**Hand-over after the visit to the state technical colleges agency**

The agency is tendering a framework for 120 machine tending robot cells a year. Each puts a robot arm beside an existing lathe, so that one instructor can keep several machines cutting through an eight-hour shift.

**Work**
- First part: aluminium disc, 40 mm diameter, 10 mm thick, 10 mm bore. Four minutes each, so at least 120 on board.
- Later steel work: 500 kg of stock on board. The arm is to be rated for 20 kg at its flange, tools included.
- Parts are machined from both faces. The cell turns them over and changes between at least five tools unattended.
- Chuck centre: 1,100 mm above the floor and up to 700 mm from the cell's side. We may choose the fore-and-aft position.
- Placing repeats within 0.3 mm.

**Site**
- With the store shut, everything except the moving arm fits a bay 2.1 m along the machine, 1.6 m deep and 3.0 m high.
- Empty mass up to 1,500 kg. It is moved by pallet trucks with forks 85 mm high. Concrete floors may be drilled.
- Supply: 400 V three-phase, 10 A, 3 kW; air at 6 bar.
- Coolant spray and chips inside the lathe.

**People**
- The aisle stays open, with no fence across it. The cell must stop safely for anyone who comes close: ISO 10218-2, and PL d to ISO 13849-1. Stopping it to refill is acceptable.
- Controls between 0.8 and 1.8 m above the floor.

**Tender terms**
- Ceiling price 120,000 euros delivered, so we must build for about 75,000.
- Fifteen years of spares, with drawings that let the agency's workshops repair the arm themselves.

We have machining, sheet-metal, welding, moulding, coating and electronics shops, and regular suppliers of castings, forgings, extrusions, gears, springs, glass, rubber and automation parts.

---

**1. What sizes the cell**

Three cases govern: 20 kg at full stretch, an open store with a third of the stock in it, and the arm braking hard on a light frame. At 120 cells a year, press tools and die-casting dies would not pay. I use laser-cut sheet, sand castings and catalogue drives.

**2. Stock goes under the arm**

At four discs per 195 mm square, 120 discs need 30 squares, or 1.14 m². As a fixed tray 1.24 m wide, that is 0.92 m deep. With about 1.05 m of cell behind it, the bay's 1.6 m is exceeded.

So three powered drawers stack at 210 mm pitch under the table. Each inlay has 18 windows for four discs. I count only the two front rows: 48 discs a drawer, 144 in all.

**3. An arm, leaning toward the drawers**

A gantry would load the chuck, but would need more axes to deburr and to turn parts over. I choose a six-axis arm. A complete bought arm would save design work, but would tie repairs to its maker; ours has open drawings and mostly catalogue drives.

- Links of 790 mm and 835 mm, with a 250 mm elbow offset, give 150 + 790 + √(250² + 835²) = 1,812 mm from J1 to the wrist centre.
- The arm stands 190 mm off centre, toward the lathe.
- The table slopes 10°, which brings the shoulder 525 × sin 10° = 91 mm nearer the open drawers.
- The far column blocks a straight sideways reach. The arm passes in front of it with J1 at 60°, so the chuck should lie about 0.5 m ahead of the table edge. The chuck is then about 1,440 mm from the shoulder; the wrist alone reaches 1,660 mm.

**4. Torque at each axis**

Holding torque is for 20 kg placed 190 mm beyond the wrist centre. Estimated masses are 45 kg each for upper arm and elbow, 20 kg for the forearm and 10 kg for the wrist.

| Axis | Worst hold, N m | Rated / peak, N m | Motor and ratio |
|---|---|---|---|
| J1 | 270, from the slope | 520 / 1,200 | 5 N m, 130:1 |
| J2 | 1,350 | 1,225 / 2,900 | 10 N m, 161:1 |
| J3 | 450 | 500 / 1,050 | 5 N m, 126:1 |
| J4 | 37, load alone | 75 / 160 | 1.2 N m, 75:1 |
| J5 | 37, load alone | 52 / 110 | 1.2 N m, 68.6:1 |
| J6 | 19, load at the finger pads | 37 / 70 | 1.2 N m, 45.7:1 |

J2 exceeds its rating at full stretch. At the chuck it needs about 1,190 N m. Full load may pass through full stretch but not dwell there.

J1 to J3 use cycloidal reducers that bring their own main bearings. Base, turret and upper arm are cast iron. Elbow, forearm and wrist are A356 aluminium, because each kilogram at the wrist costs J2 16 N m.

**5. A wrist with its hoses through the middle**

Hoses outside the forearm could snag in the lathe. The wrist is therefore carried on one side, which leaves a 50 mm passage for five hoses and a switch lead. They cross a short open gap behind the wrist in a braid. A rotary union lets J6 turn 450° each way without twisting them.

J6's bevel pair carries 70 N m / 0.035 m = 2,000 N at peak, so its teeth are case-hardened.

J4 decides much of the placing error. A solid wheel would leave 0.16 mm of tooth play at 67.5 mm radius, or 0.45 mm at 190 mm. The wheel is split and set in mesh to 0.02–0.06 mm, which gives at most 0.17 mm there. The planetary gearbox's 3 arcmin, divided by the 5:1 spur pair, adds 0.03 mm.

**6. Drawers that clear the table**

Each 24 V, 60 W motor turns a ball screw that pushes a middle stage 340 mm. Pinions between two racks double this to 680 mm, so the screw needs only half the travel. The drawer takes about 6 s, with a creep onto its stops. Steel stops place it and a brake holds it.

With 200 kg of evenly spread stock and about 50 kg of drawer, the outer slides carry 250 × 9.81 × 0.52 = 1,275 N m between two, each rated at 1,500 N m. The inner pair carries 490 N m, at 850 N m each.

**7. A frame that needs no large milling machine**

The frame is welded S235 sheet and tube. Milling it whole would be costly, so the arm stands on a loose plate, 346 mm square, milled on its rim and shimmed flat on the welded bed.

Two 100 × 60 × 8 mm tubes carry the bed. With the arm upright, J2's peak of 2,900 N m and an estimated 1,300 N m from the braking force above the bed, over their 220 mm spacing, put about 20 kN on one tube with the arm's weight. Spread over the 400 mm bed, that would bend a tube with 5 mm walls to about 200 MPa, against 235 MPa yield, ignoring help from the table. That margin is too small beside an open aisle. The 8 mm walls raise the section modulus from 26.9 to 35.7 cm³, which brings about 150 MPa, for 16 kg more. This is to be tested, and the tubes' welds to bed and walls must still be checked for fatigue from daily braking.

Loose on its three feet, the cell would lift one at an estimated 1,200 N m on J2. The feet are therefore screwed to anchored floor plates.

**8. Tools and turning over**

Six forks on the roof take no floor space. A ball-lock changer locks by spring, and its air valve opens only in a cradle, so a wrong signal cannot drop a tool.

The working tool has two grippers: one removes the finished part and the other loads the blank. Four more tools wait on the forks: a single gripper, a centric gripper, a deburring spindle and a wide gripper. The wide one has the same fingers turned round, so that it opens to 106 mm instead of 44 mm for larger steel parts. A ramp with a vee and a fixed gripper at the near front corner centre parts and turn them over.

**9. Open to the aisle, safe to approach**

A laser scanner replaces the fence. Its outer field slows the arm; its inner field stops the arm and cuts drawer power. A glass pane about 250 mm wide shields part of the near side, and two more close the rear corners. A dump valve vents the air at every stop, while check valves keep parts gripped.

The controller sits in the header; supply, relay and boards are in the rear column. The arm harness rises through J1, loops past shoulder and elbow in conduit, and enters the forearm through J4.

**Making**

- **Links and J4 nose:** sand cast, with about 1.5° draft and mostly 3 to 6 mm of stock on machined faces.
- **Frame, covers, brackets:** mostly laser cut and bent, with sawn tubes and bars in the frame; frame pieces are then welded and powder coated. Large panels need their edges belted by hand before bending.
- **Spur gears:** turned, hobbed, case-hardened, ground on their seats.
- **Shafts and flange:** turned, bearing seats ground.
- **Motor plate, gear lid, bearing block, tool mounts:** milled aluminium.
- **Fingers:** sawn aluminium angle with milled PA6 tips.
- **Bought:** motors, reducers, hypoid and bevel sets, slides, grippers, changer, controller, scanner, glass.

**Assembly and service**

1. Weld and coat the frame; fit its feet.
2. Shim rails and racks true; slide in the drawers from the lowest up.
3. Build the arm from turret to forearm. Set J4's wheel through the elbow's rear bore.
4. Shim the arm plate, lower the arm onto two dowels and tighten four M16 screws.
5. Fit controller, electrical plate and wiring, then the door, covers, glass and tool forks.
6. On site, anchor the floor plates, level the cell and screw it down before the arm runs.

Grease ports serve every gear room. The rear cover opens to the drawer motors.

**Check against the brief**

- **120 discs:** met, 144. Paths into the lowest drawer are to be tested.
- **500 kg stock:** met by the slides' ratings, 600 kg; the laden pans' sag is to be tested.
- **20 kg at the flange:** missed as a continuous hold at full stretch; at the chuck only about 3% within rating by estimate, so that is to be tested. J2 needs a larger reducer, rated for at least 1,500 N m, a tenth above the hold because the links' masses are estimates, and geared at least 161 × 1,500 / 1,225 = 198:1, with its peak kept at 2,900 N m. J2 then turns up to a fifth slower, and its seats in turret and upper arm grow. The present reducer leaves only about 10 mm of iron round its flange, so the turret's shoulder, the upper arm's hub and the harness beside them must be redrawn round the reducer chosen. The 330 N jaws hold about 13 kg by friction at 0.2 at standstill, and less when the arm brakes, so heavy parts need shaped fingers. These go on the wide gripper, and must be designed once the agency has named the parts. The weight above which flat tips are barred must be worked out for an emergency stop at full speed.
- **Chuck position:** within reach; the path past the far column and into the lathe is to be tested.
- **0.3 mm placing:** to be tested. J4 alone may take 0.17 + 0.03 = 0.20 mm, so the other axes' play must first be added up.
- **Five tools, both faces:** five tools met, one on the arm and four on the forks. Turning over is to be tested.
- **Bay:** met, 1.85 × 1.37 m, and 2.70 m high over parked tools. The arm can reach above 3.0 m, so the controller is set to keep it below that.
- **Mass and forks:** about 1,170 kg by estimate, to be weighed; 100 mm fork room on the floor plates, met. On bare floor the feet must be screwed out by 15 mm to keep it. From the front, forks can go in about 0.9 m before they meet the rear foot.
- **Supply:** 4.8 A, within 10 A. That is 3.3 kVA, so the 3 kW is to be measured. Air at 6 bar suits the grippers. A deburring spindle that wants 6 bar at the tool would by estimate need an 8 bar supply, so a smaller one is fitted, for 5 bar and 100 l/min; deburring takes longer. An air way passes an estimated 230 l/min from 7 bar absolute to open air. At 100 l/min, √(7² − (7² − 1²) × (100 / 230)²) = 6.3 bar absolute, or 5.3 bar on the gauge, reaches the tool. That is only 6% above its need, on an estimated flow, so it isn't shown and must be measured; if it falls short, the air way must be widened.
- **Coolant:** lip seals, O-rings and gaskets fitted; to be tested.
- **Safety:** relay and dump valve are PL e, controller PL d. The whole function and the stopping distances are to be tested. The scanner's own level isn't stated, so the level of each whole function must be calculated, and the cell's risks assessed to ISO 10218-2. The scanner watches the front and the near side, but cannot see the strip between the cell's far side and the lathe: a guard or a second scanner must cover it.
- **Controls:** met, about 1.1 to 1.6 m.
- **Repair and spares:** drawings and catalogue drives serve this. The special wrist gear sets must be stocked for fifteen years; to be agreed with suppliers.
- **Cost:** not costed; this must be done against the 75,000 euros before we tender. Sheet frame, loose arm plate, sand castings and catalogue drives serve it.

Two more weak spots remain. J1 twists its largest cable 170° in 405 mm, or 420° a metre, which uses up its rating. It needs a longer free length, a cable rated for more twist, or a smaller range of J1. The blow pipes get an estimated 230 l/min at 6 bar, so chip clearing needs a trial.

The larger J2 reducer, the relief of J1's cable, the cover for the strip beside the lathe and the shaped fingers are not yet in the model that follows. We will not release it for building until the reducer, J1's cable, the sum of the axes' play, the safety points above, the fatigue check of the tubes' welds and the weight limit for flat tips are settled; the fingers can follow before the first heavy part is run.

design.py (build123d, millimetres) builds the pieces and their assembly, and ends with product, the parts list, where each made piece names the folder of its shop programs. Part 1 of 7:

FILE: design.py
"""Machine tending cell: a six-axis 20 kg arm on a sloping table over three powered drawers, under a header with a tool rack."""

import functools
import math
from bisect import bisect
from collections import defaultdict, namedtuple
from itertools import accumulate

from build123d import *


ORIGIN, X, Y, Z = Vector(0, 0, 0), Vector(1, 0, 0), Vector(0, 1, 0), Vector(0, 0, 1)
HERE = Location()
NEAR, FAR = -1, 1  # the operator's side and the machine's side
SIDES = (NEAR, FAR)

# Frame
HALF_WIDTH, CORNER_X, REAR_X, REAR_HALF = 810, -620, -1024, 330
JACK_ROOM, BASE_T, SHEET, PANEL = 100, 12, 4, 3
DECK = JACK_ROOM + BASE_T
WALL_IN, WALL_T, WALL_REAR = 704, 6, -690
WALL_OUT = WALL_IN + WALL_T
TABLE_EDGE, TABLE_SLOPE, TABLE_T, RIDGE_X = 888, 10, 6, -535
TABLE_RISE = math.tan(math.radians(TABLE_SLOPE))
TABLE_TOP = TABLE_EDGE - RIDGE_X * TABLE_RISE
BOX_FRONT, BOX_OUT, BOX_TOP = -2, 802, 852
COLUMN_FRONT, COLUMN_REAR, COLUMN_LIP, COLUMN_TOP = -245, -545, -290, 2386
PILLAR_FRONT = -700
HEADER_FRONT, HEADER_KNEE, HEADER_HEEL, HEADER_FLOOR, HEADER_TOP = -380, 1950, -450, 1835, 2366
ROOF_TOP = HEADER_TOP + SHEET
CORNER_RUN = math.hypot(CORNER_X - REAR_X, HALF_WIDTH - REAR_HALF)
FEET = [(-70, -755), (-70, 755), (-970, 200)]
CABLE_WAY = (-1000, -860, -220, 220)  # through table and header floor
DOOR_FRONT, DOOR_REAR, DOOR_OUT, DOOR_FOOT, DOOR_TOP, DOOR_T = -268, -552, 840, 140, 2400, 2
HINGE_X, HINGE_Y, HINGE_HEIGHTS, MAGNET_T = -258, 824, (300, 1260, 2245), 3
SCREEN_X, SCREEN_Z, SCREEN_W, SCREEN_H = -412, 1500, 260, 198
BUTTON_Z, STOP_X, RESET_X, HANDLE_X, HANDLE_Z = 1235, -340, -475, -505, 1338
GUARD_IN, GUARD_T, GUARD_REAR, GUARD_FRONT, GUARD_FOOT, GUARD_TOP = 996, 8, -175, 77, 100, 2430
PANE_HOLE, PANE_DISC, PANE_PAD, PANE_WASHER, BRACKET_PLAY = 16, 30, 2, 1.5, 4
GUARD_LOW, GUARD_MID, GUARD_HIGH = 116, BOX_TOP + SHEET, 2308  # undersides of the three brackets
FORKS, FORK_PITCH, FORK_TIP, FORK_LENGTH, FORK_WIDTH, FORK_HEIGHT, FORK_T, PARKED_Z = 6, 200, -195, 260, 116, 60, 6, 120
PARKED_TOOLS = {1: "single gripper", 2: "centric gripper", 3: "deburring tool", 4: "wide gripper"}  # by fork

# Drawers, as closed; heights from the inlay's face
DRAWERS, DRAWER_TOP, DRAWER_PITCH, STROKE = 3, 640, 210, 680
DRAWN_OUT = (STROKE, 0, 0)
PAN_LENGTH, PAN_WIDTH, PAN_DEPTH, PAN_T, PAN_X = 690, 1320, 40, 3, -335
INLAY_T, MAT_T, WINDOW, WINDOW_PITCH, WINDOW_SHIFT = 3, 2, 162, 195, 15
PAN_Z = -INLAY_T - MAT_T
BLANK_D, BLANK_H, BLANK_BORE = 40, 10, 10
BLANK_SPREAD = WINDOW - BLANK_D - 1  # the corners of each window locate four blanks
LONG_RIBS, CROSS_RIBS, RIB_H, LONG_RIB_T = (-135, 135), (-450, -150, 150, 450), 37, 6
Slide = namedtuple("Slide", "name width height web rail slider screw screw_length x z")
OUTER_SLIDE, INNER_SLIDE = Slide("Outer", 43, 22, 5, 660, 290, 8, 16, -345, -8), Slide("Inner", 35, 17, 4, 620, 250, 6, 10, -365, -64)
PACKING = 2  # each screw of a fixed rail or rack has shims behind it, 0.2 to 4, that set it true on the welded wall
STAGE_T, STAGE_REAR, STAGE_FRONT, STAGE_LOW, STAGE_HIGH = 12, -687, -59, -82, 26
STAGE_Y = WALL_IN - PACKING - OUTER_SLIDE.height - STAGE_T / 2
RUNNER_Y, RUNNER_T = STAGE_Y - STAGE_T / 2 - INNER_SLIDE.height, 5
RACK_LENGTH, RACK_SIZE, RACK_Z, ROLLER_X, ROLLER_D, STRIP_T = 364, 15, -91.5, -350, 18, 5
SPINDLE_Z, SPINDLE_LEAD, BEAM_W, BEAM_H, CHANNEL_X, CHANNEL_T = -25, 10, 25, 40, -730, 5
END_SENSORS = [(-480, -40, 0), (-310, -60, STROKE / 2)]  # x, height, and the stage's travel at which each trips

# Arm: links, ranges, ratios, and the angles in which it stands
ARM_X, ARM_Y = -350, 190
SHOULDER_OUT, SHOULDER_UP, UPPER_ARM, ELBOW_UP, FOREARM, FLANGE_OUT = 150, 525, 790, 250, 835, 100
POSE = (60, 22, -39, -24, -120, 0)
# J3 is given here against the upper arm. The controller counts it against the base, with the swing of J2: -185 to 273, 458 in all
# J5 has its full range without a tool; the double gripper meets the forearm at 130 each way, which is the limit set in the controller.
# These are the bare arm's ranges; in the cell the controller also keeps it off the table, the columns and the header, and below 3.0 m
RANGES = ((-170, 170), (-100, 160), (-90, 185), (-200, 200), (-180, 180), (-450, 450))
SPEEDS = (195, 175, 180, 360, 360, 550)
Spur = namedtuple("Spur", "module pinion wheel")
J1_SPUR, J4_SPUR, WRIST_SPUR, J6_BEVEL = Spur(2, 18, 72), Spur(1.5, 18, 90), Spur(1, 28, 32), Spur(2, 17, 40)
J1_CYCLOID, J2_CYCLOID, J3_CYCLOID, J4_PLANETARY, J5_HYPOID, J6_HYPOID = 32.5, 161, 126, 15, 60, 17
LIGHT_PRESS, PRESS, TIGHT_PRESS = 0.015, 0.03, 0.04
BACKLASH, SLIP, STOCK, DRAFT = 0.08, 0.04, 3, 1.5
SQUEEZE = 0.2  # the share by which O-rings and flat rubber are pressed
SHIM_T, PAPER_T, REAMING, PIN_SLOT = 0.5, 0.5, 0.25, 0.75
LINK_POSITION, SMALL_POSITION = 0.03, 0.025  # the zones that dowel holes and pilots lie in, on links and on small pieces
LEAD_IN, LEAD_ANGLE = 1, 30  # at the mouth of each milled bore for a bearing, seal or pilot
CLAMP_GAP = 0.5  # what clamps a bearing's ring stays so far off the face that it is screwed to
FOOT_SQUARE, FOOT_T, FOOT_BOLTS, BASE_TOP, BASE_CEILING, BASE_REAR, SOCKET_Z = 343, 18, 300, 200, 178, -150, 105
TURRET_D, TURRET_FOOT, TURRET_DECK, TURRET_CEILING, J1_GEAR_Z, J1_MOTOR_Z, J1_MOTOR_ANGLE = 260, 245, 345, 330, 305, 410, 190
SHOULDER_D, J2_MOTOR_Y, J2_CASE_Y, SHOULDER_RIM_Y = 240, 45, -45, -72
ARM_HUB_D, CARRIER_Y, ARM_WEB_Y, ARM_PARTING, ARM_PAD_Y = 232, -97, -122, -112, -174
ELBOW_D, J3_MOTOR_Y, J3_CASE_Y, ELBOW_RIM_Y = 180, 6, -50, -78
HOOD_SQUARE, HOOD_ROOM, HOOD_EDGE = 158, 138, ((-52, 62), (16, 18))  # round the J3 motor; its edge slants between these x, y
GEARCASE_D, GEARCASE_REAR, GEARCASE_FLOOR, GEARCASE_FRONT, FOREARM_ROOT = 208, 140, 156, 205, 315
GEARCASE_DROP, COWL_X, COWL_BORE, NOSE_TIP_D = 14, 114, 184, 150  # the gear case's middle lies between the wheel of J4 and its pinion
FOREARM_SIDE, HEAD_D, HEAD_IN, HEAD_SEAT = -126, 120, -62, -82
WRIST_MOTOR_Z, WRIST_SHAFT, MOTOR_PLATE_X, MOTOR_PLATE_T, LEDGE_Y = 33, (-104, 20), 586, 32, -43
BLOCK_REAR, BLOCK_FRONT, BLOCK_Y, BLOCK_HALF = 714, 785, -78, 42
WRIST_D, WRIST_REAR, WRIST_FRONT, PASSAGE = 100, -37, 78, 50
WRIST_COLLAR_D, WRIST_BORE, J6_JOURNAL, J6_SEAT, J6_LAND, J6_TAIL_X, TAIL_SEAL_D, TAIL_SEAL_W = 110, 82, 70, 86, 75, -20, 80, 8
J5_JOURNAL, J5_LAND, SLEEVE_W = 60, 65, 10
CROSS_JOURNAL, CROSS_BORE, CROSS_W, CROSS_GAP = 20, 42, 12, 12  # the cross shaft's bearings, and the spacers between them
BUFFER_D, BUFFER_H, BUFFER_RADII = 28, 42, (136, 139, 120)  # the hard stops of J1, J2 and J3, each met within three degrees beyond its range
# Upper arm, along its length: x0, x1 across, y0, y1 sideways, fullness
UPPER_ARM_ROWS = [(40, -102, 102, -146, -80, 3.5), (110, -84, 84, -162, -80, 3.5), (200, -64, 64, -168, -82, 4), (320, -57, 57, -170, -83, 4),
                  (560, -57, 57, -170, -84, 4), (690, -64, 64, -170, -85, 4), (780, -73, 73, -168, -86, 4)]
# Turret neck, upward
NECK_ROWS = [(275, 60, 140, -46, 36, 3), (330, 46, 186, -62, 42, 3.5), (400, 44, 228, -68, 42, 4), (470, 46, 250, -68, 38, 4), (510, 46, 254, -66, 30, 4)]
# Elbow web, from the J3 barrel up to the gear case
ELBOW_ROWS = [(-72, 0, 84, -46, 12, 3), (-40, 0, 140, -56, 16, 3.5), (0, 0, 178, -60, 20, 4), (40, 0, 198, -62, 28, 4), (95, 30, 202, -66, 48, 4),
              (135, 88, 203, -76, 70, 4), (175, 118, 203, -88, 87, 4.5), (215, 124, 201, -93, 93, 5)]
WEB_POCKET, WEB_FACES = [(100, -30, 12), (136, -18, 12), (176, 40, 12), (176, 108, 12), (76, 108, 12), (104, 40, 30)], (-50, -40)
WEB_RECESS, WEB_RIB, WEB_BOSS = [(100, -18, 8), (130, -10, 12), (172, 40, 20), (176, 90, 8), (104, 22, 10)], ((66, 22), (160, 108)), -75
# Forearm and wrist arm, outward: half height, inner side, fullness
FOREARM_ROWS = [(326, 58, 52, 4), (370, 68, 48, 4), (430, 78, 44, 4), (600, 78, 42, 4), (656, 74, 42, 4)]
WRIST_ARM_ROWS = [(630, 70, -58, 5), (670, 61, -58, 5), (720, 56, -58, 6), (835, 56, -58, 6)]

# Tool
ADAPTER_T, MASTER_T, TOOL_PLATE_T, CHANGER_D = 14, 24, 20, 88
GRIPPER_L, GRIPPER_FOOT, GRIPPER_W, GRIPPER_H, JAW_STROKE, JAW_OUT = 120, 96, 50, 49, 10, 36
MOUNT_L, MOUNT_W, MOUNT_T, GRIPPER_OUT = 60, 84, 30, 32
CENTRIC_D, CENTRIC_IN, CENTRIC_OUT, CENTRIC_TURNS = 80, 14, 20, (15, 135, 255)  # the three-jaw gripper: its fingers stand so much further in, and it sits so much further out
DEBURRER_D, DEBURRER_H, BURR_TIP, BLOW_PIPE = 34, 100, 190, 86

YELLOW, WHITE, DARK, BLACK = "#e3be14 paint", "#dcdcd0 paint", "#4b4d45 paint", "#1b1b1d paint"
STEEL, BLACKENED, ALUMINIUM, BLACK_PLASTIC, RED_PLASTIC, GREY_PLASTIC = "steel", "blackened steel", "aluminium", "black plastic", "#c0281e plastic", "#8f9296 plastic"
PAPER = "#4f5a48 plastic"


# The catalogue of pieces

PIECES = {}  # what each piece is
FEATURES = {}  # each piece's machined features, as its function lists them
_listing = []


def catalogued(name, **facts):
    def enter(function):
        @functools.cache
        @functools.wraps(function)
        def maker():
            _listing.append([])
            part = function()
            FEATURES[name] = _listing.pop()
            return part

        maker.piece, PIECES[name] = name, facts
        return maker

    return enter


def made(name, material, finish, **facts):
    return catalogued(name, folder=name.lower().replace(" ", "_"), material=material, finish=finish, **facts)


def bought(name, what, finish, grams=None, **facts):
    return catalogued(name, bought=what, finish=finish, **({"grams": grams} if grams else {}), **facts)


def feature(kind, **sizes):
    if _listing:
        _listing[-1].append(dict(kind=kind, **sizes))


# Features, each added to the part that is being built

ADD, CUT, KEEP = Mode.ADD, Mode.SUBTRACT, Mode.INTERSECT
PITCH = {3: 0.5, 4: 0.7, 5: 0.8, 6: 1, 8: 1.25, 10: 1.5, 12: 1.75, 16: 2, 20: 2.5}
CLEARANCE = {3: 3.4, 4: 4.5, 5: 5.5, 6: 6.6, 8: 9, 10: 11, 12: 13.5, 16: 18}
COUNTERBORE = {4: 8, 5: 9.5, 6: 11, 8: 15, 10: 18, 12: 20, 16: 30}
CAP_HEAD = {3: (5.5, 2.5), 4: (7, 3), 5: (8.5, 4), 6: (10, 5), 8: (13, 6), 10: (16, 8), 12: (18, 10), 16: (24, 14)}  # ISO 4762: head, key
BUTTON_HEAD = {3: (5.7, 2), 4: (7.6, 2.5), 5: (9.5, 3), 6: (10.5, 4), 8: (14, 5)}  # ISO 7380
CLINCH = {5: (6.4, 8.7, 2), 6: (8.7, 11, 4)}  # self-clinching nuts: shank, body, height
SUNK_HEAD = 2.24  # ISO 10642: the head, in diameters
CAP, BUTTON, SUNK = "ISO4762", "ISO7380", "ISO10642"
ACROSS = {"x": (Y, Z, X), "y": (X, Z, Y), "z": (X, Y, Z)}  # a sketch's two axes, and the one it is drawn out along


def on(point, out=Z, across=None):
    return Plane(origin=point, z_dir=out, x_dir=across).location


def outline(corners, u=X, v=Y, start=ORIGIN):
    """A face through corners (u, v), or (u, v, radius) where one is rounded."""
    points, ends, edges = [start + u * c[0] + v * c[1] for c in corners], [], []
    for k, (corner, here) in enumerate(zip(corners, points)):
        if len(corner) < 3:
            ends.append((here, here))
            continue
        back, ahead = (points[k - 1] - here).normalized(), (points[(k + 1) % len(points)] - here).normalized()
        half = math.radians(back.get_angle(ahead)) / 2
        leg = corner[2] / math.tan(half)
        ends.append((here + back * leg, here + ahead * leg))
        edges.append(Edge.make_three_point_arc(ends[-1][0], here + (back + ahead).normalized() * (corner[2] / math.sin(half) - corner[2]), ends[-1][1]))
    edges += [Edge.make_line(a[1], b[0]) for a, b in zip(ends, ends[1:] + ends[:1]) if (a[1] - b[0]).length > 1e-6]
    return Face(Wire.combine(edges)[0])


def oblong(u0, u1, v0, v1, radius=0):
    return [(u, v, radius) if radius else (u, v) for u, v in ((u0, v0), (u1, v0), (u1, v1), (u0, v1))]


def both_sides(half):
    """Corners on one side of the u axis, and their mirror images on the way back."""
    return [*half, *[(c[0], -c[1], *c[2:]) for c in reversed(half)]]


def sided(corners, side):
    return [(c[0], side * c[1], *c[2:]) for c in corners]


def widened(corners, by):
    """An anticlockwise outline with round corners, moved outward by so much."""
    points, wide = [Vector(c[:2]) for c in corners], []
    for k, (corner, here) in enumerate(zip(corners, points)):
        before, after = (here - points[k - 1]).normalized(), (points[(k + 1) % len(points)] - here).normalized()
        moved = here + (before + after).cross(Z) * (by / (1 + before.dot(after)))
        wide.append((moved.X, moved.Y, corner[2] + (by if before.cross(after).Z > 0 else -by)))
    return wide


def prism(axis, corners, start, end, mode=ADD):
    """An outline drawn out along x (corners are y, z), y (x, z) or z (x, y)."""
    u, v, along = ACROSS[axis]
    extrude(outline(corners, u, v, along * min(start, end)), abs(end - start), dir=along, mode=mode)


def block(x0, x1, y0, y1, z0, z1, mode=ADD):
    prism("z", oblong(x0, x1, y0, y1), z0, z1, mode)


def windows(axis, corners, centres, start, end):
    """One cut-out repeated at several centres."""
    u, v, along = ACROSS[axis]
    extrude([outline(corners, u, v, along * min(start, end) + u * a + v * b) for a, b in centres], abs(end - start), dir=along, mode=CUT)


def bent(axis, path, thickness, start, end, radius=None):
    """Bent sheet: path is one face; the metal lies to its left, or to its right if thickness is negative."""
    radius = radius or abs(thickness)
    ways = [(Vector(b) - Vector(a)).normalized() for a, b in zip(path, path[1:])]
    face, back = [], []
    for point, before, after in zip(path, ways[:1] + ways, ways + ways[-1:]):
        other = Vector(point) + Z.cross(before + after) * (thickness / (1 + before.dot(after)))
        turn = before.cross(after).Z * thickness
        radii = [(), ()] if abs(turn) < 1e-9 else [(radius + abs(thickness),), (radius,)][:: 1 if turn > 0 else -1]
        face.append((*point, *radii[0]))
        back.append((other.X, other.Y, *radii[1]))
    prism(axis, face + back[::-1], start, end)


def rod(point, out, diameter, length, mode=ADD):
    rods([point], out, diameter, length, mode)


def rods(points, out, diameter, length, mode=ADD):
    with Locations(*[on(p, out) for p in points]):
        Cylinder(diameter / 2, length, align=(Align.CENTER, Align.CENTER, Align.MIN), mode=mode)


def revolved(profile, point=ORIGIN, out=Z, mode=ADD):
    """A body of revolution through corners (diameter, height), or (diameter, height, radius)."""
    plane = Plane(origin=point, z_dir=out)
    seam = plane.x_dir.rotate(Axis(ORIGIN, out), 17)
    revolve(outline([(c[0] / 2, *c[1:]) for c in profile], seam, plane.z_dir, plane.origin), Axis(point, out), mode=mode)


def turned(outside, inside=(), edge=0.5, mouth=()):
    """A turned body from z = 0 up: steps (diameter, to height) outside and in the bore, with a lead-in chamfer on each outer corner or a flared mouth."""
    contours = []
    for steps, way in ((outside, 1), (inside, -1)):
        line, low = [], 0
        for k, (d, high) in enumerate(steps):
            rises = [way * (d - steps[i][0]) / 2 if 0 <= i < len(steps) else edge for i in (k - 1, k + 1)]
            below, above = [edge if rise > edge + 0.5 else rise for rise in rises]
            line += [(d - 2 * way * below, low), (d, low + max(below, edge))] if below > 0 else [(d, low)]
            line += [(d, high - max(above, edge)), (d - 2 * way * above, high)] if above > 0 else [(d, high)]
            low = high
        contours.append([p for k, p in enumerate(line) if not k or math.dist(p, line[k - 1]) > 1e-6])
    contours[1][:len(mouth)] = mouth
    revolved(contours[0] + (contours[1][::-1] or [(0, outside[-1][1]), (0, 0)]))
    feature("turned", outside=contours[0], inside=contours[1], steps=outside)


def drafted(axis, sections, mode=ADD):
    """A cast body lofted straight through sections (place along the axis, corners)."""
    u, v, along = ACROSS[axis]
    loft([outline(corners, u, v, along * place) for place, corners in sections], ruled=True, mode=mode)


def flared(axis, corners, start, end, angle, mode=ADD):
    """A cast pocket that widens by that angle from its outline at start, or with a negative angle a boss that narrows."""
    drafted(axis, [(start, corners), (end, widened(corners, abs(end - start) * math.tan(math.radians(angle))))], mode)


def teeth(module, count, low, high, phase=0):
    """Involute teeth of 20 degrees, cut into a blank on the z axis; a tooth points along x, turned by phase pitches."""
    pitch = module * count / 2
    base, root, tip = pitch * math.cos(math.radians(20)), pitch - 1.25 * module, pitch + module + 0.2
    unwound = lambda r: math.sqrt(max(r / base, 1) ** 2 - 1) - math.acos(min(base / r, 1))
    flank = lambda r, side: Vector(r, 0, low).rotate(Axis.Z, side * math.degrees((math.pi * module / 2 + BACKLASH) / (2 * pitch) + unwound(r) - unwound(pitch)))
    first = max(base, root)
    edges = [Edge.make_three_point_arc(*[flank(r, side) for r in (first, (first + tip) / 2, tip)]) for side in SIDES]
    edges += [Edge.make_line(flank(root, side), flank(first, side)) for side in SIDES if first > root]
    edges += [Edge.make_line(flank(root, -1), flank(root, 1)), Edge.make_three_point_arc(flank(tip, -1), (tip, 0, low), flank(tip, 1))]
    gap = Face(Wire.combine(edges)[0])
    extrude([gap.rotate(Axis.Z, (k + 0.5 + phase) * 360 / count) for k in range(count)], high - low, dir=Z, mode=CUT)
    feature("teeth", module=module, count=count, low=low, high=high)


def tip_diameter(module, count):
    return module * (count + 2)


def centre_distance(spur):
    return spur.module * (spur.pinion + spur.wheel) / 2


def keyway(width, reach, length):
    block(0, reach, -width / 2, width / 2, 0, length, CUT)
    feature("keyway", width=width, reach=reach, length=length)


def seat(point, out, diameter, height, free=0):
    """A round machined face at point, with all above it cleared for height; free is the opening that is already there."""
    rod(point, out, diameter, height, CUT)
    feature("seat", at=Vector(point), out=Vector(out), d=diameter, height=height, free=free)


def spigot(point, out, diameter, height):
    """A milled spigot that rises from its shoulder at point."""
    revolved(oblong(diameter, diameter + 39, 0, height + 1), Vector(point), out, CUT)
    feature("spigot", at=Vector(point), out=Vector(out), d=diameter, height=height)


def lead_in(point, out, diameter, depth=LEAD_IN, side=1):
    """The chamfer at the mouth of a bore, or with side = -1 at the end of a spigot."""
    flare = 2 * side * math.tan(math.radians(LEAD_ANGLE))
    revolved([(diameter + flare * depth, 0), (diameter - flare, -depth - 1), (diameter - flare, 0)], Vector(point), out, CUT)
    feature("lead_in", at=Vector(point), out=Vector(out), d=diameter, depth=depth, side=side)


def gland(point, out, bore, cord=2):
    """The recess for an O-ring at the mouth of a bore, round the spigot that goes into it."""
    depth = (1 - SQUEEZE) * cord
    seat(Vector(point) - out * depth, out, bore + 2.5 * cord, depth, free=bore - 2)
    lead_in(Vector(point) - out * depth, out, bore, LEAD_IN / 2)


def faced(axis, side, level, u0, u1, v0, v1, height=2 * STOCK):
    """A flat machined face that looks to that side of the axis."""
    prism(axis, oblong(u0, u1, v0, v1), level, level + side * height, CUT)
    u, v, along = ACROSS[axis]
    feature("face", at=along * level + u * u0 + v * v0, to=along * level + u * u1 + v * v1, out=along * side, height=height)


def pocket(axis, side, level, u0, u1, v0, v1, radius, height):
    """A milled pocket with round corners, whose floor looks to that side of the axis."""
    prism(axis, oblong(u0, u1, v0, v1, radius), level, level + side * height, CUT)
    u, v, along = ACROSS[axis]
    feature("pocket", at=along * level + u * u0 + v * v0, to=along * level + u * u1 + v * v1, out=along * side, radius=radius, height=height)


def holes(points, out, diameter, depth, kind="drill"):
    """Holes from points down into the part: "drill" and "tooling" go through, "flat" is blind."""
    rods(points, -Vector(out), diameter, depth, CUT)
    for p in points:
        feature(kind, at=Vector(p), out=Vector(out), d=diameter, depth=depth)


def threads(points, out, size, depth, through=False, pitch=None):
    pitch = pitch or PITCH[size]
    drilled = depth if through else depth + 2 * pitch
    rods(points, -Vector(out), size, depth, CUT)
    if not through:
        rods(points, -Vector(out), size - pitch, drilled, CUT)
    for p in points:
        feature("tap", at=Vector(p), out=Vector(out), d=size, pitch=pitch, depth=depth, drilled=drilled, through=through)


def reamed(points, out, diameter, depth, through=False):
    drilled = depth if through else depth + 1
    rods(points, -Vector(out), diameter, depth, CUT)
    if not through:
        rods(points, -Vector(out), diameter - REAMING, drilled, CUT)
    for p in points:
        feature("ream", at=Vector(p), out=Vector(out), d=diameter, depth=depth, drilled=drilled, through=through)


def male_thread(point, out, size, length, pitch=None):
    feature("thread", at=Vector(point), out=Vector(out), d=size, pitch=pitch or PITCH[size], depth=length)


class Pattern:
    """Points that share a direction."""

    def at(self, place):
        return self._replace(points=[spot(place, p) for p in self.points], out=way(place, self.out))

    def seen_from(self, place):
        return self.at(place.inverse())


class Dowels(Pattern, namedtuple("Dowels", "points out size length sunk")):
    """A pinned joint: the points where the pins leave the piece that they are pressed into, the way they point, their sizes, and how deep they sit."""

    def seat(self, through=0):
        reamed(self.points, self.out, self.size, through or self.sunk, bool(through))

    def receive(self, through=0, beyond=0):
        """Reamed holes in the other piece, which begins that far along the pins."""
        reamed([Vector(p) + self.out * beyond for p in self.points], -self.out, self.size, through or self.length - self.sunk - beyond + 0.5, bool(through))

    def relieve(self, through=0, both=False):
        """Draws the second of those holes out to a slot in line with the first, or both beside a spigot: the pins still carry the moment, and go in whatever their distance."""
        first, second = map(Vector, self.points)
        along, half = (second - first).normalized(), self.size / 2
        slots = [outline(oblong(*pair(half + PIN_SLOT), *pair(half), half), along, self.out.cross(along), point) for point in (second, first)[:1 + both]]
        extrude(slots, through or self.length - self.sunk + 0.5, dir=self.out, mode=CUT)

    def receive_slotted(self, along):
        """The same in a milled piece: the last pin gets a slot of its own width, which runs toward the first pin or the pilot."""
        *others, last = map(Vector, self.points)
        half, depth = self.size / 2, self.length - self.sunk + 0.5
        axis = next(name for name, (*_, normal) in ACROSS.items() if round(normal.dot(self.out)))
        *across, normal = ACROSS[axis]
        edges = [edge for side in across for edge in pair(half + PIN_SLOT * abs(side.dot(along)), last.dot(side))]
        if others:
            self._replace(points=others).receive()
        pocket(axis, -round(normal.dot(self.out)), normal.dot(last + self.out * depth), *edges, half, depth)


class Bolts(Pattern, namedtuple("Bolts", "points out size grip length head", defaults=(CAP,))):
    """A screwed joint: the points under the heads, the way the heads look, the thread, what is clamped, and the screws' length."""

    def clear(self, sunk=0, below=0, depth=None, from_behind=False):
        """Clearance holes in the clamped piece, which begins that far below the heads, or stands that far above them."""
        if sunk:
            holes([Vector(p) + self.out * sunk for p in self.points], self.out, COUNTERBORE[self.size], sunk, "flat")
        start, out = (self.grip, -self.out) if from_behind else (below, self.out)
        holes([Vector(p) - self.out * start for p in self.points], out, CLEARANCE[self.size], depth or self.grip - below)
        if self.head == SUNK:
            across = SUNK_HEAD * self.size
            for p in self.points:
                revolved([(0, 0), (across, 0), (self.size, (self.size - across) / 2), (0, (self.size - across) / 2)], Vector(p), self.out, CUT)
                feature("countersink", at=Vector(p), d=across)

    def slots(self, along, play):
        """Slots in the clamped sheet, by which it is set that far each way."""
        half, across = CLEARANCE[self.size] / 2, self.out.cross(along)
        extrude([outline(oblong(*pair(play + half), *pair(half), half), along, across, Vector(p)) for p in self.points], self.grip, dir=-self.out, mode=CUT)

    def pierce(self, wall=SHEET):
        """Holes for clinch nuts in the other piece."""
        holes([Vector(p) - self.out * self.grip for p in self.points], self.out, CLINCH[self.size][0], wall)

    def tap(self, through=0):
        """Tapped holes in the other piece: blind, or through a wall of that thickness."""
        depth = through or self.length - self.grip + 2 * PITCH[self.size]
        threads([Vector(p) - self.out * self.grip for p in self.points], self.out, self.size, depth, bool(through))


def spot(place, point=ORIGIN):
    return (place * Pos(Vector(point))).position


def way(place, direction):
    return spot(place, direction) - place.position


def circle(axis, centre, diameter, count, start=0):
    u, v, _ = ACROSS[axis]
    angles = [math.radians(start + k * 360 / count) for k in range(count)]
    return [Vector(centre) + (u * math.cos(a) + v * math.sin(a)) * (diameter / 2) for a in angles]


def grid(xs, ys, zs):
    return [Vector(x, y, z) for x in xs for y in ys for z in zs]


def pair(half, middle=0):
    return (middle - half, middle + half)


def row(count, pitch, middle=0):
    return [middle + (k - (count - 1) / 2) * pitch for k in range(count)]


# Sculpted bodies


def cross_section(x, y0, y1, z0, z1, n, mid, slope, side):
    """The outline across X at x: y0 to y1 wide at height mid, z0 to z1 high. n: 2 an ellipse, 3 full, 6 nearly square; (above, below) if they differ. Both halves lean in from mid by slope, the draft."""
    y, half, edges = (y0 + y1) / 2, (y1 - y0) / 2, []
    for high, power in zip((z1 - mid, z0 - mid), n if isinstance(n, tuple) else (n, n)):
        if abs(high) < 1e-6:
            edges.append(Edge.make_line((x, y1, mid), (x, y0, mid)))
            continue
        lean = min(slope * abs(high), 0.6 * half)
        turns = [k * math.pi / 400 for k in range(401)]
        rise = [abs(math.sin(t)) ** (2 / power) if 0 < k < 400 else 0 for k, t in enumerate(turns)]
        fine = [Vector(x, y + (half - lean * r) * math.copysign(abs(math.cos(t)) ** (2 / power), math.cos(t)), mid + high * r) for t, r in zip(turns, rise)]
        run = [0, *accumulate((b - a).length for a, b in zip(fine, fine[1:]))]
        spots = [(bisect(run, s := run[-1] * k / 12) - 1, s) for k in range(1, 12)]
        points = [fine[0], *(fine[i] + (fine[i + 1] - fine[i]) * ((s - run[i]) / (run[i + 1] - run[i])) for i, s in spots), fine[-1]]
        ways = [Vector(0, -lean, way * high).normalized() * (run[-1] / 12) for way in (1, -1)]
        edges.append(Edge.make_spline(points, ways, parameters=list(range(13)), scale=False))
    return Wire([edges[side < 0], Edge.make_line((x, y0, mid), (x, y1, mid))] if side else edges)


def rounded(s, depth, how):
    """Rows that close the end s over depth: a "dome", a barrel about "y" or "z" (which narrows at its tip, for draft), or "flat" with an edge of that radius."""
    x, y0, y1, z0, z1, n, mid = s
    y, out = (y0 + y1) / 2, []
    for f in (0.12, 0.2, 0.3, 0.4, 0.5, 0.6, 0.7, 0.8, 0.87, 0.93, 0.97, 0.99, 1):
        fy, fz = {"dome": (f, f), "y": (1, f), "z": (f, 1 - (1 - f) ** 4 * 1.3), "flat": (1, 1)}[how]
        edge = abs(depth) * (1 - f) * (how == "flat")
        out.append((x + depth * (1 - math.sqrt(1 - f * f)), y + (y0 - y) * fy + edge, y + (y1 - y) * fy - edge, mid + (z0 - mid) * fz + edge, mid + (z1 - mid) * fz - edge, n, mid))
    return out


def even(rows):
    """Rows at even steps, on curves that pass through the given ones and never overshoot them: a loft through uneven sections bulges."""
    flat = [(*r[:5], *(r[5] if isinstance(r[5], tuple) else (r[5], r[5])), r[6]) for r in rows]
    steps = [math.hypot(b[0] - a[0], max(abs(v - u) for u, v in zip(a[1:5], b[1:5]))) for a, b in zip(flat, flat[1:])]
    rates = [[(v - u) / h for u, v in zip(a, b)] for a, b, h in zip(flat, flat[1:], steps)]
    slopes = [rates[0], *([2 * p * q / (p + q) if p * q > 0 else 0 for p, q in zip(a, b)] for a, b in zip(rates, rates[1:])), rates[-1]]
    out, count = [], min(max(round(sum(steps) / 15), 20), 40)
    for i in range(count):
        s, k = i * sum(steps) / (count - 1), 0
        while k < len(steps) - 1 and s > steps[k]:
            s, k = s - steps[k], k + 1
        t, h = s / steps[k], steps[k]
        r = [(1 + 2 * t) * (1 - t) ** 2 * a + t * (1 - t) ** 2 * h * p + t * t * (3 - 2 * t) * b + t * t * (t - 1) * h * q for a, b, p, q in zip(flat[k], flat[k + 1], slopes[k], slopes[k + 1])]
        out.append((*r[:5], (r[5], r[6]), r[7]))
    return out


def laid(rows, wall, start, end, past):
    rows = [(*r[:5], r[5] if len(r) > 5 else 2.5, r[6] if len(r) > 6 else (r[3] + r[4]) / 2) for r in rows]
    if wall:
        slope = lambda k, i: (rows[min(k + 1, len(rows) - 1)][i] - rows[max(k - 1, 0)][i]) / (rows[min(k + 1, len(rows) - 1)][0] - rows[max(k - 1, 0)][0])
        rows = [(r[0], *(r[i] + wall * math.hypot(1, slope(k, i)) * (1 if i % 2 else -1) for i in range(1, 5)), *r[5:]) for k, r in enumerate(rows)]
    for way, how in ((1, start), (-1, end)):
        first, rest = (rows[0], rows[1:]) if way > 0 else (rows[-1], rows[-2::-1])
        first = (first[0] + way * (wall if how else -past * bool(wall)), *first[1:])
        rows = ((rounded(first, way * max(how[0] - wall, 1), how[1]) if how else [first]) + rest)[::way]
    return even(rows)


def body(rows, wall=0.0, start=None, end=None, side=0, past=1.0, draft=1.5, at=Plane.XY):
    """A smooth solid along X through rows (x, y0, y1, z0, z1, n, mid); n and mid may be left off; mid = z0 (a flat bottom) is for solid bodies with square or dome ends only.
    start, end: (depth, "dome", "y", "z" or "flat") closes that end inside the first or last x, round or with an edge radius, and the next row lies further in than depth; None cuts it square and leaves it open.
    With wall: the room inside, which runs past an open end. side: 1 or -1 gives only what lies above or below mid; a room then reaches 1 past it, so that a half shell is the one less the other. at: where X, Y and Z lie."""
    rows = [(*r[:6], r[6] - side * bool(wall)) for r in laid(rows, wall, start, end, past)]
    near = [(rows[max(k - 1, 0)], rows[min(k + 1, len(rows) - 1)]) for k in range(len(rows))]
    steep = [min(math.hypot(1, max(abs(b[1] - a[1]), abs(b[2] - a[2])) / (b[0] - a[0])), 4) for a, b in near]
    return Solid.make_loft([at * cross_section(*r, math.tan(math.radians(draft)) * s, side) for r, s in zip(rows, steep)])


# Standard parts


@functools.cache
def screw(head, size, length):
    kind = {CAP: "Cap", BUTTON: "Button", SUNK: "Countersunk"}[head]

    @bought(f"{kind} screw M{size}x{length}", f"{head} M{size}x{length}", "zinc steel" if head == BUTTON else BLACKENED)
    def make_screw():
        across, key = (CAP_HEAD if head == CAP else BUTTON_HEAD)[size]
        high = {CAP: size, BUTTON: 0.55 * size, SUNK: 0}[head]
        crown = {CAP: [(size, 0), (across, 0), (across, 0.9 * high), (across - 0.18 * size, high)],
                 BUTTON: [(size, 0), (across, 0), (across, 0.15 * high), (0.9 * across, 0.4 * high), (1.2 * key, high)],
                 SUNK: [(size, (1 - SUNK_HEAD) * size / 2), (SUNK_HEAD * size, 0)]}[head]
        with BuildPart() as part:
            revolved([(0, -length), (size, -length), *crown, (0, high)])  # a plain shank for thread and point
            with BuildSketch(Plane.XY.offset(high)):
                RegularPolygon(key / 2, 6, major_radius=False)
            extrude(amount=-0.55 * max(high, 0.55 * size), mode=CUT)
        return part.part

    return make_screw


@functools.cache
def dowel(size, length):
    @bought(f"Dowel {size}x{length}", f"ISO2338 {size}x{length}", STEEL)
    def make_dowel():
        with BuildPart() as part:
            rod(ORIGIN, Z, size, length)
            chamfer(part.edges().filter_by(GeomType.CIRCLE), 0.1 * size)
        return part.part

    return make_dowel


def ring(inside, outside, width):
    with BuildPart() as part:
        revolved(oblong(inside, outside, 0, width))
    return part.part


@functools.cache
def shim(inside, outside):
    """Its thickness is measured and chosen at assembly"""
    what = f"precision shim ring {inside}x{outside}, 0.1 to 1 thick in steps of 0.01"
    return bought(f"Shim {inside}x{outside}", what, STEEL, material="spring steel")(lambda: ring(inside + 0.1, outside - 0.1, SHIM_T))


def bearing(name, what, bore, outside, width, grams=None):
    """The makers of a bearing's inner and outer ring."""
    race = bore + 0.32 * (outside - bore)
    inner = bought(f"{name} inner ring", what, STEEL, grams and 0.4 * grams)(lambda: ring(bore, race, width))
    outer = bought(f"{name} outer ring", what, STEEL, grams and 0.6 * grams)(lambda: ring(race + 0.1, outside, width))
    return inner, outer


make_j4_inner_ring, make_j4_outer_ring = bearing("J4 bearing", "angular contact ball bearing 71915, 75x105x16", 75, 105, 16, 360)
make_j5_inner_ring, make_j5_outer_ring = bearing("J5 bearing", "preloaded angular contact ball bearing pair 71812 DB, 60x78x20", J5_JOURNAL, 78, 20, 210)
make_j6_inner_ring, make_j6_outer_ring = bearing("J6 bearing", "crossed roller bearing RA7008, 70x86x8", J6_JOURNAL, J6_SEAT, 8, 100)
make_cross_inner_ring, make_cross_outer_ring = bearing("Cross shaft bearing", "angular contact ball bearing 7004 A, 30 degrees, 20x42x12", CROSS_JOURNAL, CROSS_BORE, CROSS_W, 68)
make_tail_inner_ring, make_tail_outer_ring = bearing("J6 tail bearing", "deep groove ball bearing 6811, 55x72x9", 55, 72, 9, 83)
make_shaft_inner_ring, make_shaft_outer_ring = bearing("Drive shaft bearing", "BEARING 6901", 12, 24, 6)
TAPER_BORE, TAPER_D, TAPER_W = 15, 35, 11.75
make_taper_inner_ring, make_taper_outer_ring = bearing("Hypoid bearing", "tapered roller bearing 30202, 15x35x11.75", TAPER_BORE, TAPER_D, TAPER_W, 53)
NEEDLE_BORE, NEEDLE_D, NEEDLE_W = 22, 28, 10


@bought("Needle bearing", "drawn cup needle roller bearing HK2210, 22x28x10", STEEL, 13)
def make_needle_bearing():
    return ring(NEEDLE_BORE + SLIP, NEEDLE_D, NEEDLE_W)


def lip_seal(name, shaft, outside, width, grams):
    """Its open side, which faces the grease, is at z = 0."""
    @bought(name, f"radial shaft lip seal {shaft}x{outside}x{width} NBR", "black rubber", grams, material="rubber NBR")
    def make_lip_seal():
        with BuildPart() as part:
            revolved([(outside, 0), (outside, width), (shaft + 1, width), (shaft - 0.4, 0.6 * width), (shaft - 0.4, 0.3 * width), (shaft + 2, 0.3 * width),
                      (shaft + 2.5, 0.7 * width), (outside - 2.5, 0.7 * width), (outside - 2.5, 0)])
        return part.part

    return make_lip_seal


SEAL_LAND, SEAL_W = 14, 7  # of the wrist's shafts
make_j1_seal = lip_seal("J1 seal", 64, 80, 8, 22)
make_j4_seal = lip_seal("J4 seal", 85, 105, 8, 35)
make_wrist_seal = lip_seal("Wrist seal", J5_LAND, J5_LAND + 8, 4, 6)
make_flange_seal = lip_seal("Flange seal", J6_LAND, J6_LAND + 8, 4, 7)
make_tail_seal = lip_seal("J6 tail seal", 55, TAIL_SEAL_D, TAIL_SEAL_W, 30)
make_pinion_seal = lip_seal("Pinion seal", SEAL_LAND, TAPER_D, SEAL_W, 8)
make_lid_seal = lip_seal("Lid seal", SEAL_LAND, 24, SEAL_W, 4)


def o_ring(bore, cord=2):
    """The maker of an O-ring, and how far it is sunk in its gland."""
    @bought(f"O-ring {bore}x{cord}", f"ORING {bore}x{cord}", "black rubber", material="rubber NBR")
    def make_o_ring():
        with BuildPart() as part:
            revolved([(bore + cord + 2 * u, v) for u, v in octagon(cord)])  # the round cord has eight sides
        return part.part

    make_o_ring.sunk = Pos(0, 0, (SQUEEZE - 1) * cord / 2)
    return make_o_ring


O_RINGS = {bore: o_ring(bore) for bore in (46, 78, 80, J6_SEAT, 95, 110, 124, 170, 195)}
make_port_ring = o_ring(3.5, 1.5)


def clinch_nut(size):
    shank, across, high = CLINCH[size]
    with BuildPart() as part:
        revolved([(size, -0.9), (shank, -0.9), (shank, 0), (across, 0), (across, high), (size, high)])
    return part.part


@bought("Clinch nut M5", "CLINCH M5", "zinc steel")
def make_clinch_nut_m5():
    return clinch_nut(5)


@bought("Clinch nut M6", "CLINCH M6", "zinc steel")
def make_clinch_nut_m6():
    return clinch_nut(6)


@bought("Nylon washer", "nylon washer for glass fittings, 6.4x30x2", "white plastic", 1.5, material="PA6")
def make_nylon_washer():
    return ring(6.4, PANE_DISC, PANE_PAD)


@bought("Pane bush", "flanged nylon bush for glass fittings, 6.4x9x7, flange 30x2", "white plastic", 2, material="PA6")
def make_pane_bush():
    with BuildPart() as part:
        revolved([(6.4, 1 - GUARD_T), (9, 1 - GUARD_T), (9, 0), (PANE_DISC, 0), (PANE_DISC, PANE_PAD), (6.4, PANE_PAD)])
    return part.part


@bought("Pane washer", "stainless mudguard washer M6, 30x1.5", "stainless steel", 8)
def make_pane_washer():
    return ring(6.4, PANE_DISC, PANE_WASHER)


@bought("Spacer washer", "ISO7089 M10", "zinc steel")
def make_spacer_washer():
    return ring(10.5, 20, MAT_T)


TOOTHED_T, EARTH_NUT_H, LUG_T = 0.6, 4.7, 1


@bought("Clinch stud", "STUD M5x16", "zinc steel")
def make_clinch_stud():
    with BuildPart() as part:
        revolved([(0, 0), (5, 0), (5, 15.4), (3.8, 16), (0, 16)])
    return part.part


@bought("Earth nut", "ISO4032 M5", "zinc steel")
def make_earth_nut():
    with BuildPart() as part:
        with BuildSketch():
            RegularPolygon(4, 6, major_radius=False)
            Circle(2.5, mode=CUT)
        extrude(amount=EARTH_NUT_H)
    return part.part


@bought("Set screw", "ISO4026 M3x4", BLACKENED)
def make_set_screw():
    with BuildPart() as part:
        revolved([(0, -4), (2.3, -4), (3, -3.6), (3, 0), (0, 0)])
        with BuildSketch():
            RegularPolygon(0.75, 6, major_radius=False)
        extrude(amount=-1.5, mode=CUT)
    return part.part


SHAFT_NUT_H, CROSS_KEY, CROSS_KEY_LENGTH = 6, 6, 20


@bought("Shaft nut", "self-locking slotted shaft nut M15x1, 25x6", BLACKENED, 11)
def make_shaft_nut():
    with BuildPart() as part:
        revolved([(0, 0), (21, 0), (25, 1.2), (25, SHAFT_NUT_H), (0, SHAFT_NUT_H)])
        with PolarLocations(12.5, 4):
            Box(4, 4, 2 * SHAFT_NUT_H, mode=CUT)
        threads([Z * SHAFT_NUT_H], Z, TAPER_BORE, SHAFT_NUT_H, through=True, pitch=1)
    return part.part


@bought("Cross shaft key", "parallel key DIN 6885 A 6x6x20", STEEL, 5)
def make_cross_shaft_key():
    with BuildPart() as part:
        prism("z", oblong(*pair(CROSS_KEY_LENGTH / 2), *pair(CROSS_KEY / 2), CROSS_KEY / 2), 0, CROSS_KEY)
    return part.part


STOP_SCREW = Bolts([Z * 22], Z, 12, 22, 40)


@bought("Stop buffer", "stop buffer 28x42 for M12, steel sleeve with polyurethane jacket", BLACK, 95)
def make_stop_buffer():
    with BuildPart() as part:
        revolved([(0, 0), (BUFFER_D, 0), (BUFFER_D, BUFFER_H, 2), (0, BUFFER_H)])
        STOP_SCREW.clear(sunk=BUFFER_H - STOP_SCREW.grip)
    return part.part


PINION_WASHER_T, SEAL_WASHER_T = 4, 1


@bought("Pinion washer", f"hardened shaft end washer 6.4x22x{PINION_WASHER_T}, 45 HRC", BLACKENED, 11)
def make_pinion_washer():
    return ring(6.4, 22, PINION_WASHER_T)


@bought("Seal washer", "bonded seal washer M4, 4.1x7x1, stainless steel with NBR lip", "stainless steel", 0.2)
def make_seal_washer():
    return ring(4.1, 7, SEAL_WASHER_T)


@bought("End washer", "hardened shaft end washer 4.3x16x3", BLACKENED, 4)
def make_end_washer():
    return ring(4.3, 16, END_WASHER_T)


@bought("Toothed washer", "toothed lock washer DIN 6798 A M5, 10x0.6", "zinc steel", 0.3)
def make_toothed_washer():
    return ring(5.3, 10, TOOTHED_T)


@bought("Grease plug", "screw plug M6x8 with bonded seal", "zinc steel", 3)
def make_grease_plug():
    with BuildPart() as part:
        revolved([(0, -8), (6, -8), (6, 0), (10, 0), (10, 3), (0, 3)])
        with BuildSketch(Plane.XY.offset(3)):
            RegularPolygon(1.5, 6, major_radius=False)
        extrude(amount=-3, mode=CUT)
        male_thread(ORIGIN, Z, 6, 8)
    return part.part


@bought("Grease nipple", "grease nipple DIN 71412 A M6", "zinc steel", 4)
def make_grease_nipple():
    with BuildPart() as part:
        revolved([(0, -5), (6, -5), (6, 3), (4.5, 5), (6.5, 8), (4, 10), (0, 10)])
        with BuildSketch():
            RegularPolygon(4, 6, major_radius=False)
        extrude(amount=3)
        male_thread(ORIGIN, Z, 6, 5)
    return part.part


TIE_HEIGHT, PAD_HEIGHT = 9, 6
TIE_SCREW = Bolts([(0, 0, 3)], Z, 5, 3, 10, BUTTON)


@bought("Tie mount", "screw-on saddle mount for cable ties 22x16x9, PA66", BLACK_PLASTIC, 2, material="PA6")
def make_tie_mount():
    """The bundle runs along x."""
    with BuildPart() as part:
        prism("z", oblong(-11, 11, -8, 8, 3), 0, TIE_HEIGHT)
        block(-3, 3, -8, 8, 6, 7.8, CUT)
        rod((0, 0, 3), Z, 10.5, TIE_HEIGHT, CUT)
        TIE_SCREW.clear()
    return part.part


@bought("Tie pad", "self-adhesive mount for cable ties 28x28x6, PA66", "white plastic", 3, material="PA6")
def make_tie_pad():
    with BuildPart() as part:
        prism("z", oblong(-14, 14, -14, 14, 2), 0, 2)
        block(-7, 7, -4, 4, 2, PAD_HEIGHT)
        block(-3, 3, -4, 4, 2, 4.5, CUT)
    return part.part


def bushing(hole, bore):
    with BuildPart() as part:
        revolved([(bore, -12), (hole - 1, -12), (hole + 1.4, -SHEET), (hole, -SHEET), (hole, 0), (hole + 5, 0), (hole + 5, 2), (bore, 2, 1.5)])
    return part.part


@bought("Large grommet", "push-in cable grommet for a 50 mm hole", "black rubber", 7, material="rubber NBR")
def make_large_grommet():
    return bushing(50, 45)


@bought("Small grommet", "push-in cable grommet for a 30 mm hole", "black rubber", 4, material="rubber NBR")
def make_small_grommet():
    return bushing(30, 25)


@bought("Split grommet", "split cable grommet for a 90 mm hole, bore 30", "black rubber", 95, material="rubber NBR")
def make_split_grommet():
    return bushing(90, 30)  # drawn without its slit


@bought("Hose wiper", "push-in rubber bush for a 50 mm hole, with a wiping lip for hoses, bore 18", "black rubber", 22, material="rubber NBR")
def make_hose_wiper():
    with BuildPart() as part:
        revolved([(42, 0), (PASSAGE, 0), (PASSAGE + 0.6, 2), (PASSAGE + 0.6, 18), (42, 18), (18, 11), (18, 7)])
    return part.part


@bought("Edge guard", "self-adhesive rubber edge profile 8x8, 1,130 long", "black rubber", 35, material="rubber NBR")
def make_edge_guard():
    grown = lambda by: oblong(*[edge + side * by for edge, side in zip(CABLE_WAY, SIDES * 2)], 20 + by)
    with BuildPart() as part:
        prism("z", grown(6), 0, 2)
        prism("z", grown(0), -6, 0)
        prism("z", grown(-2), -6, 2, CUT)
    return part.part


# Servomotors, each sold as one unit with its brake and absolute encoder: the flange's face is z = 0, the shaft points up, the sockets look along x, or down on the small motor

Motor = namedtuple("Motor", "square pilot pilot_h circle screw screw_length flange length cap shaft shaft_length key centre")
LARGE = Motor(130, 110, 6, 145, 8, 25, 13, 215, 32, 24, 45, 8, 8)
MEDIUM = Motor(100, 95, 6, 115, 8, 30, 13, 170, 32, 19, 45, 6, 6)  # IEC 60072 flange FF115
SHORT = LARGE._replace(length=130)
SMALL = Motor(60, 50, 3, 70, 4, 16, 9, 100, 20, 14, 30, 5, 0)

SHAFT_SHOULDER = 7


def end_screw(motor, grip=10):
    """The screw in the shaft's DIN 332 centre."""
    return Bolts([(0, 0, motor.shaft_length + grip)], Z, motor.centre, grip, 25)


def motor_bolts(motor):
    return Bolts(circle("z", (0, 0, -motor.flange), motor.circle, 4, 45), -Z, motor.screw, motor.flange, motor.screw_length)


def power_socket(motor):
    """The socket's mouth, and the way it looks."""
    if motor is SMALL:
        return Vector(22.5, 0, -motor.length - motor.cap), -Z
    return Vector(motor.square / 2 + 10, 0, 20 - motor.length), X


def encoder_socket(motor):
    if motor is SMALL:
        return Vector(0, 0, -motor.length - motor.cap), -Z
    return Vector(50, 0, -motor.length - 14), X


def octagon(across):
    return [(p.X, p.Y) for p in circle("z", ORIGIN, across / math.cos(math.pi / 8), 8, 22.5)]


def servomotor(name, what, motor, grams):
    """The makers of its stator, rotor, brake and encoder."""
    brake, drum = round(0.75 * motor.length), motor.square / 2

    @bought(f"{name} stator", what, BLACK, 0.6 * grams)
    def make_stator():
        with BuildPart() as part:
            prism("z", oblong(*pair(motor.square / 2), *pair(motor.square / 2), motor.screw), -motor.flange, 0)
            prism("z", octagon(motor.square), -brake, -motor.flange)
            revolved([(0, 0), (motor.pilot - SLIP, 0), (motor.pilot - SLIP, motor.pilot_h - 0.5), (motor.pilot - 1, motor.pilot_h), (0, motor.pilot_h)])
            rod((0, 0, -brake), Z, drum + 1, brake - 14, CUT)
            rod((0, 0, -14), Z, motor.shaft + (6.1 if motor.centre else 0.1), 14 + motor.pilot_h, CUT)
            motor_bolts(motor).clear()
        return part.part

    @bought(f"{name} rotor", what, STEEL, 0.22 * grams)
    def make_rotor():
        with BuildPart() as part:
            rod((0, 0, -motor.length - 6), Z, motor.shaft, motor.length + 6 + motor.shaft_length)
            chamfer(part.edges().sort_by(Axis.Z)[-1], 0.5)
            rod((0, 0, 0.1 - brake), Z, drum, brake - 14.2)
            block(0, motor.shaft / 2 + min(0.4 * motor.key, 2.5), *pair(motor.key / 2), 10, motor.shaft_length - 3)  # DIN 6885 key
            if motor.centre:
                rod(Z * SHAFT_SHOULDER, -Z, motor.shaft + 6, SHAFT_SHOULDER + 15)
                end_screw(motor, 4).tap()
        return part.part

    @bought(f"{name} brake", what, BLACK, 0.15 * grams)
    def make_brake():
        mouth, out = power_socket(motor)
        with BuildPart() as part:
            prism("z", octagon(motor.square), -motor.length, -brake)
            chamfer(part.faces().filter_by(Axis.Z).edges(), 1)
            rod((0, 0, -motor.length), Z, motor.shaft + 0.1, motor.length, CUT)
            if motor is SMALL:
                rod(mouth, -out, 12, motor.cap)
            else:
                rod(mouth, -out, 22, 11)
        return part.part

    @bought(f"{name} encoder", what, RED_PLASTIC, 0.03 * grams)
    def make_encoder():
        mouth, out = encoder_socket(motor)
        with BuildPart() as part:
            if motor is SMALL:
                prism("z", oblong(-26, 15, -22, 22, 12), -motor.length - motor.cap, -motor.length)
            else:
                revolved([(0, 0), (94, 0), (94, 5), (80, 5), (76, motor.cap, 6), (0, motor.cap)], (0, 0, -motor.length), -Z)
                rod(mouth, -out, 16, 20)
            rod((0, 0, -motor.length), -Z, motor.shaft + 1, 7, CUT)
        return part.part

    return make_stator, make_rotor, make_brake, make_encoder


SERVO = "AC servomotor {} with 24 V holding brake and absolute encoder"
MOTORS = {LARGE: servomotor("Large motor", SERVO.format("2.5 kW 10 Nm 5000 rpm 400 V"), LARGE, 13000),
          MEDIUM: servomotor("Medium motor", SERVO.format("1.5 kW 5 Nm 5000 rpm 400 V"), MEDIUM, 6500),
          SHORT: servomotor("Short motor", SERVO.format("1.5 kW 5 Nm 5000 rpm 400 V, flange 130,"), SHORT, 7200),
          SMALL: servomotor("Small motor", SERVO.format("0.5 kW 1.2 Nm 6000 rpm 400 V"), SMALL, 1700)}
make_large_stator, make_large_rotor, make_large_brake, make_large_encoder = MOTORS[LARGE]
make_medium_stator, make_medium_rotor, make_medium_brake, make_medium_encoder = MOTORS[MEDIUM]
make_short_stator, make_short_rotor, make_short_brake, make_short_encoder = MOTORS[SHORT]
make_small_stator, make_small_rotor, make_small_brake, make_small_encoder = MOTORS[SMALL]


# Cycloidal reducers of J2 and J3, with main bearings and seal: z = 0 is the case's mounting face, the output points up

Reducer = namedtuple("Reducer", "spigot depth flange flange_t body height carrier reach case_bolts carrier_bolts pin")
J2_REDUCER = Reducer(170, 30, 214, 20, 176, 43, 150, J2_CASE_Y - CARRIER_Y,
                     Bolts(circle("z", (0, 0, 20), 195, 12, 15), Z, 8, 20, 35), Bolts(circle("z", (0, 0, J2_CASE_Y - ARM_WEB_Y), 108, 9), Z, 12, 25, 40),
                     Dowels(circle("z", (0, 0, J2_CASE_Y - CARRIER_Y), 108, 1, 20), Z, 10, 24, 14))
J3_REDUCER = Reducer(124, 26, 160, 16, 130, 38, 110, J3_CASE_Y - CARRIER_Y,
                     Bolts(circle("z", (0, 0, 16), 146, 12, 15), Z, 6, 16, 30), Bolts(circle("z", (0, 0, J3_CASE_Y - ARM_WEB_Y), 72, 6), Z, 10, 25, 40),
                     Dowels(circle("z", (0, 0, J3_CASE_Y - CARRIER_Y), 72, 1, 30), Z, 10, 24, 14))


def cycloidal(name, what, size, motor, motor_back, grams):
    """The makers of its case, carrier and input gear; the motor's face lies motor_back behind the case's."""
    gear = motor.shaft + 14

    @bought(f"{name} case", what, BLACKENED, 0.4 * grams)
    def make_case():
        bore = size.carrier + 0.1
        with BuildPart() as part:
            revolved([(bore, -size.depth), (size.spigot - 2, -size.depth), (size.spigot - SLIP, 1 - size.depth), (size.spigot - SLIP, 0), (size.flange, 0),
                      (size.flange, size.flange_t), (size.body, size.flange_t), (size.body, size.height), (bore, size.height),
                      (bore, 25.05), (bore + 8, 25.05), (bore + 8, -10.05), (bore, -10.05)])
            size.case_bolts.clear()
        return part.part

    @bought(f"{name} carrier", what, "#55503c paint", 0.55 * grams)
    def make_carrier():
        d = size.carrier - SLIP
        with BuildPart() as part:
            revolved([(gear + 0.1, 2 - size.depth), (d, 2 - size.depth), (d, -10), (d + 8, -10), (d + 8, 25), (d, 25), (d, size.reach - 1), (d - 2, size.reach),
                      (0, size.reach), (0, 15.5), (gear + 0.1, 15.5)])
            size.carrier_bolts.tap()
            size.pin.seat()
        return part.part

    @bought(f"{name} input gear", what, STEEL, 0.05 * grams)
    def make_input_gear():
        mouth, end = SHAFT_SHOULDER - motor_back, motor.shaft_length - motor_back
        with BuildPart() as part:
            revolved([(motor.shaft + 1, mouth), (gear, mouth), (gear, 14), (gear - 2, 15), (0, 15), (0, end), (motor.shaft, end), (motor.shaft, mouth + 0.5)])
            block(0, motor.shaft / 2 + 2.8, *pair(motor.key / 2), mouth, end, CUT)
            end_screw(motor).at(Pos(0, 0, -motor_back)).clear(sunk=15 - end - end_screw(motor).grip)
        return part.part

    return make_case, make_carrier, make_input_gear


make_j2_case, make_j2_carrier, make_j2_input_gear = cycloidal("J2 reducer", "two-stage cycloidal reducer 161:1, 1225 Nm", J2_REDUCER, LARGE, J2_MOTOR_Y - J2_CASE_Y, 13900)
make_j3_case, make_j3_carrier, make_j3_input_gear = cycloidal("J3 reducer", "two-stage cycloidal reducer 126:1, 500 Nm", J3_REDUCER, SHORT, J3_MOTOR_Y - J3_CASE_Y, 6500)

# The hollow reducer of J1, at its heights over the arm's foot
J1_UNIT = "hollow two-stage cycloidal reducer 32.5:1, 520 Nm"
J1_SPIGOT, J1_CARRIER_D, J1_CARRIER_Z, J1_CASE_TOP, J1_BORE, J1_SLEEVE_D = 195, 170, 195, 262, 66, 94
J1_CASE_BOLTS = Bolts(circle("z", (0, 0, TURRET_FOOT - 22), 214, 12, 15), -Z, 8, 22, 35)
J1_CARRIER_BOLTS = Bolts(circle("z", (0, 0, BASE_CEILING), 140, 8, 22.5), -Z, 10, J1_CARRIER_Z - BASE_CEILING, 35)
J1_CARRIER_PIN = Dowels([(0, 70, J1_CARRIER_Z)], -Z, 8, 20, 12)
J1_GEAR_BOLTS = Bolts(circle("z", (0, 0, J1_GEAR_Z + 12), 80, 6), Z, 5, 8, 16)


@bought("J1 reducer case", J1_UNIT, BLACK, 6000)
def make_j1_case():
    bore, low, flange = J1_CARRIER_D + 0.1, BASE_TOP + 3, TURRET_FOOT - J1_CASE_BOLTS.grip
    with BuildPart() as part:
        revolved([(bore, low), (236, low), (236, TURRET_FOOT), (J1_SPIGOT - SLIP, TURRET_FOOT), (J1_SPIGOT - SLIP, J1_CASE_TOP - 1), (J1_SPIGOT - 2, J1_CASE_TOP),
                  (bore, J1_CASE_TOP), (bore, 250.05), (bore + 10, 250.05), (bore + 10, 214.95), (bore, 214.95)])
        J1_CASE_BOLTS.clear(sunk=flange - low)
    return part.part


@bought("J1 reducer carrier", J1_UNIT, BLACKENED, 7500)
def make_j1_carrier():
    d = J1_CARRIER_D - SLIP
    with BuildPart() as part:
        revolved([(J1_BORE, J1_CARRIER_Z), (d - 2, J1_CARRIER_Z), (d, J1_CARRIER_Z + 1), (d, 215), (d + 10, 215), (d + 10, 250), (d, 250), (d, J1_CASE_TOP),
                  (94.1, J1_CASE_TOP), (94.1, 255.05), (104.1, 255.05), (104.1, 239.95), (J1_BORE, 239.95)])
        J1_CARRIER_BOLTS.tap()
        J1_CARRIER_PIN.seat()
    return part.part


@bought("J1 reducer input sleeve", J1_UNIT, STEEL, 1500)
def make_j1_sleeve():
    top = J1_GEAR_Z + 4
    with BuildPart() as part:
        revolved([(J1_BORE, 240), (104, 240), (104, 255), (J1_SLEEVE_D - SLIP, 255), (J1_SLEEVE_D - SLIP, top - 0.5), (J1_SLEEVE_D - 1, top), (J1_BORE, top)])
        J1_GEAR_BOLTS.tap()
    return part.part
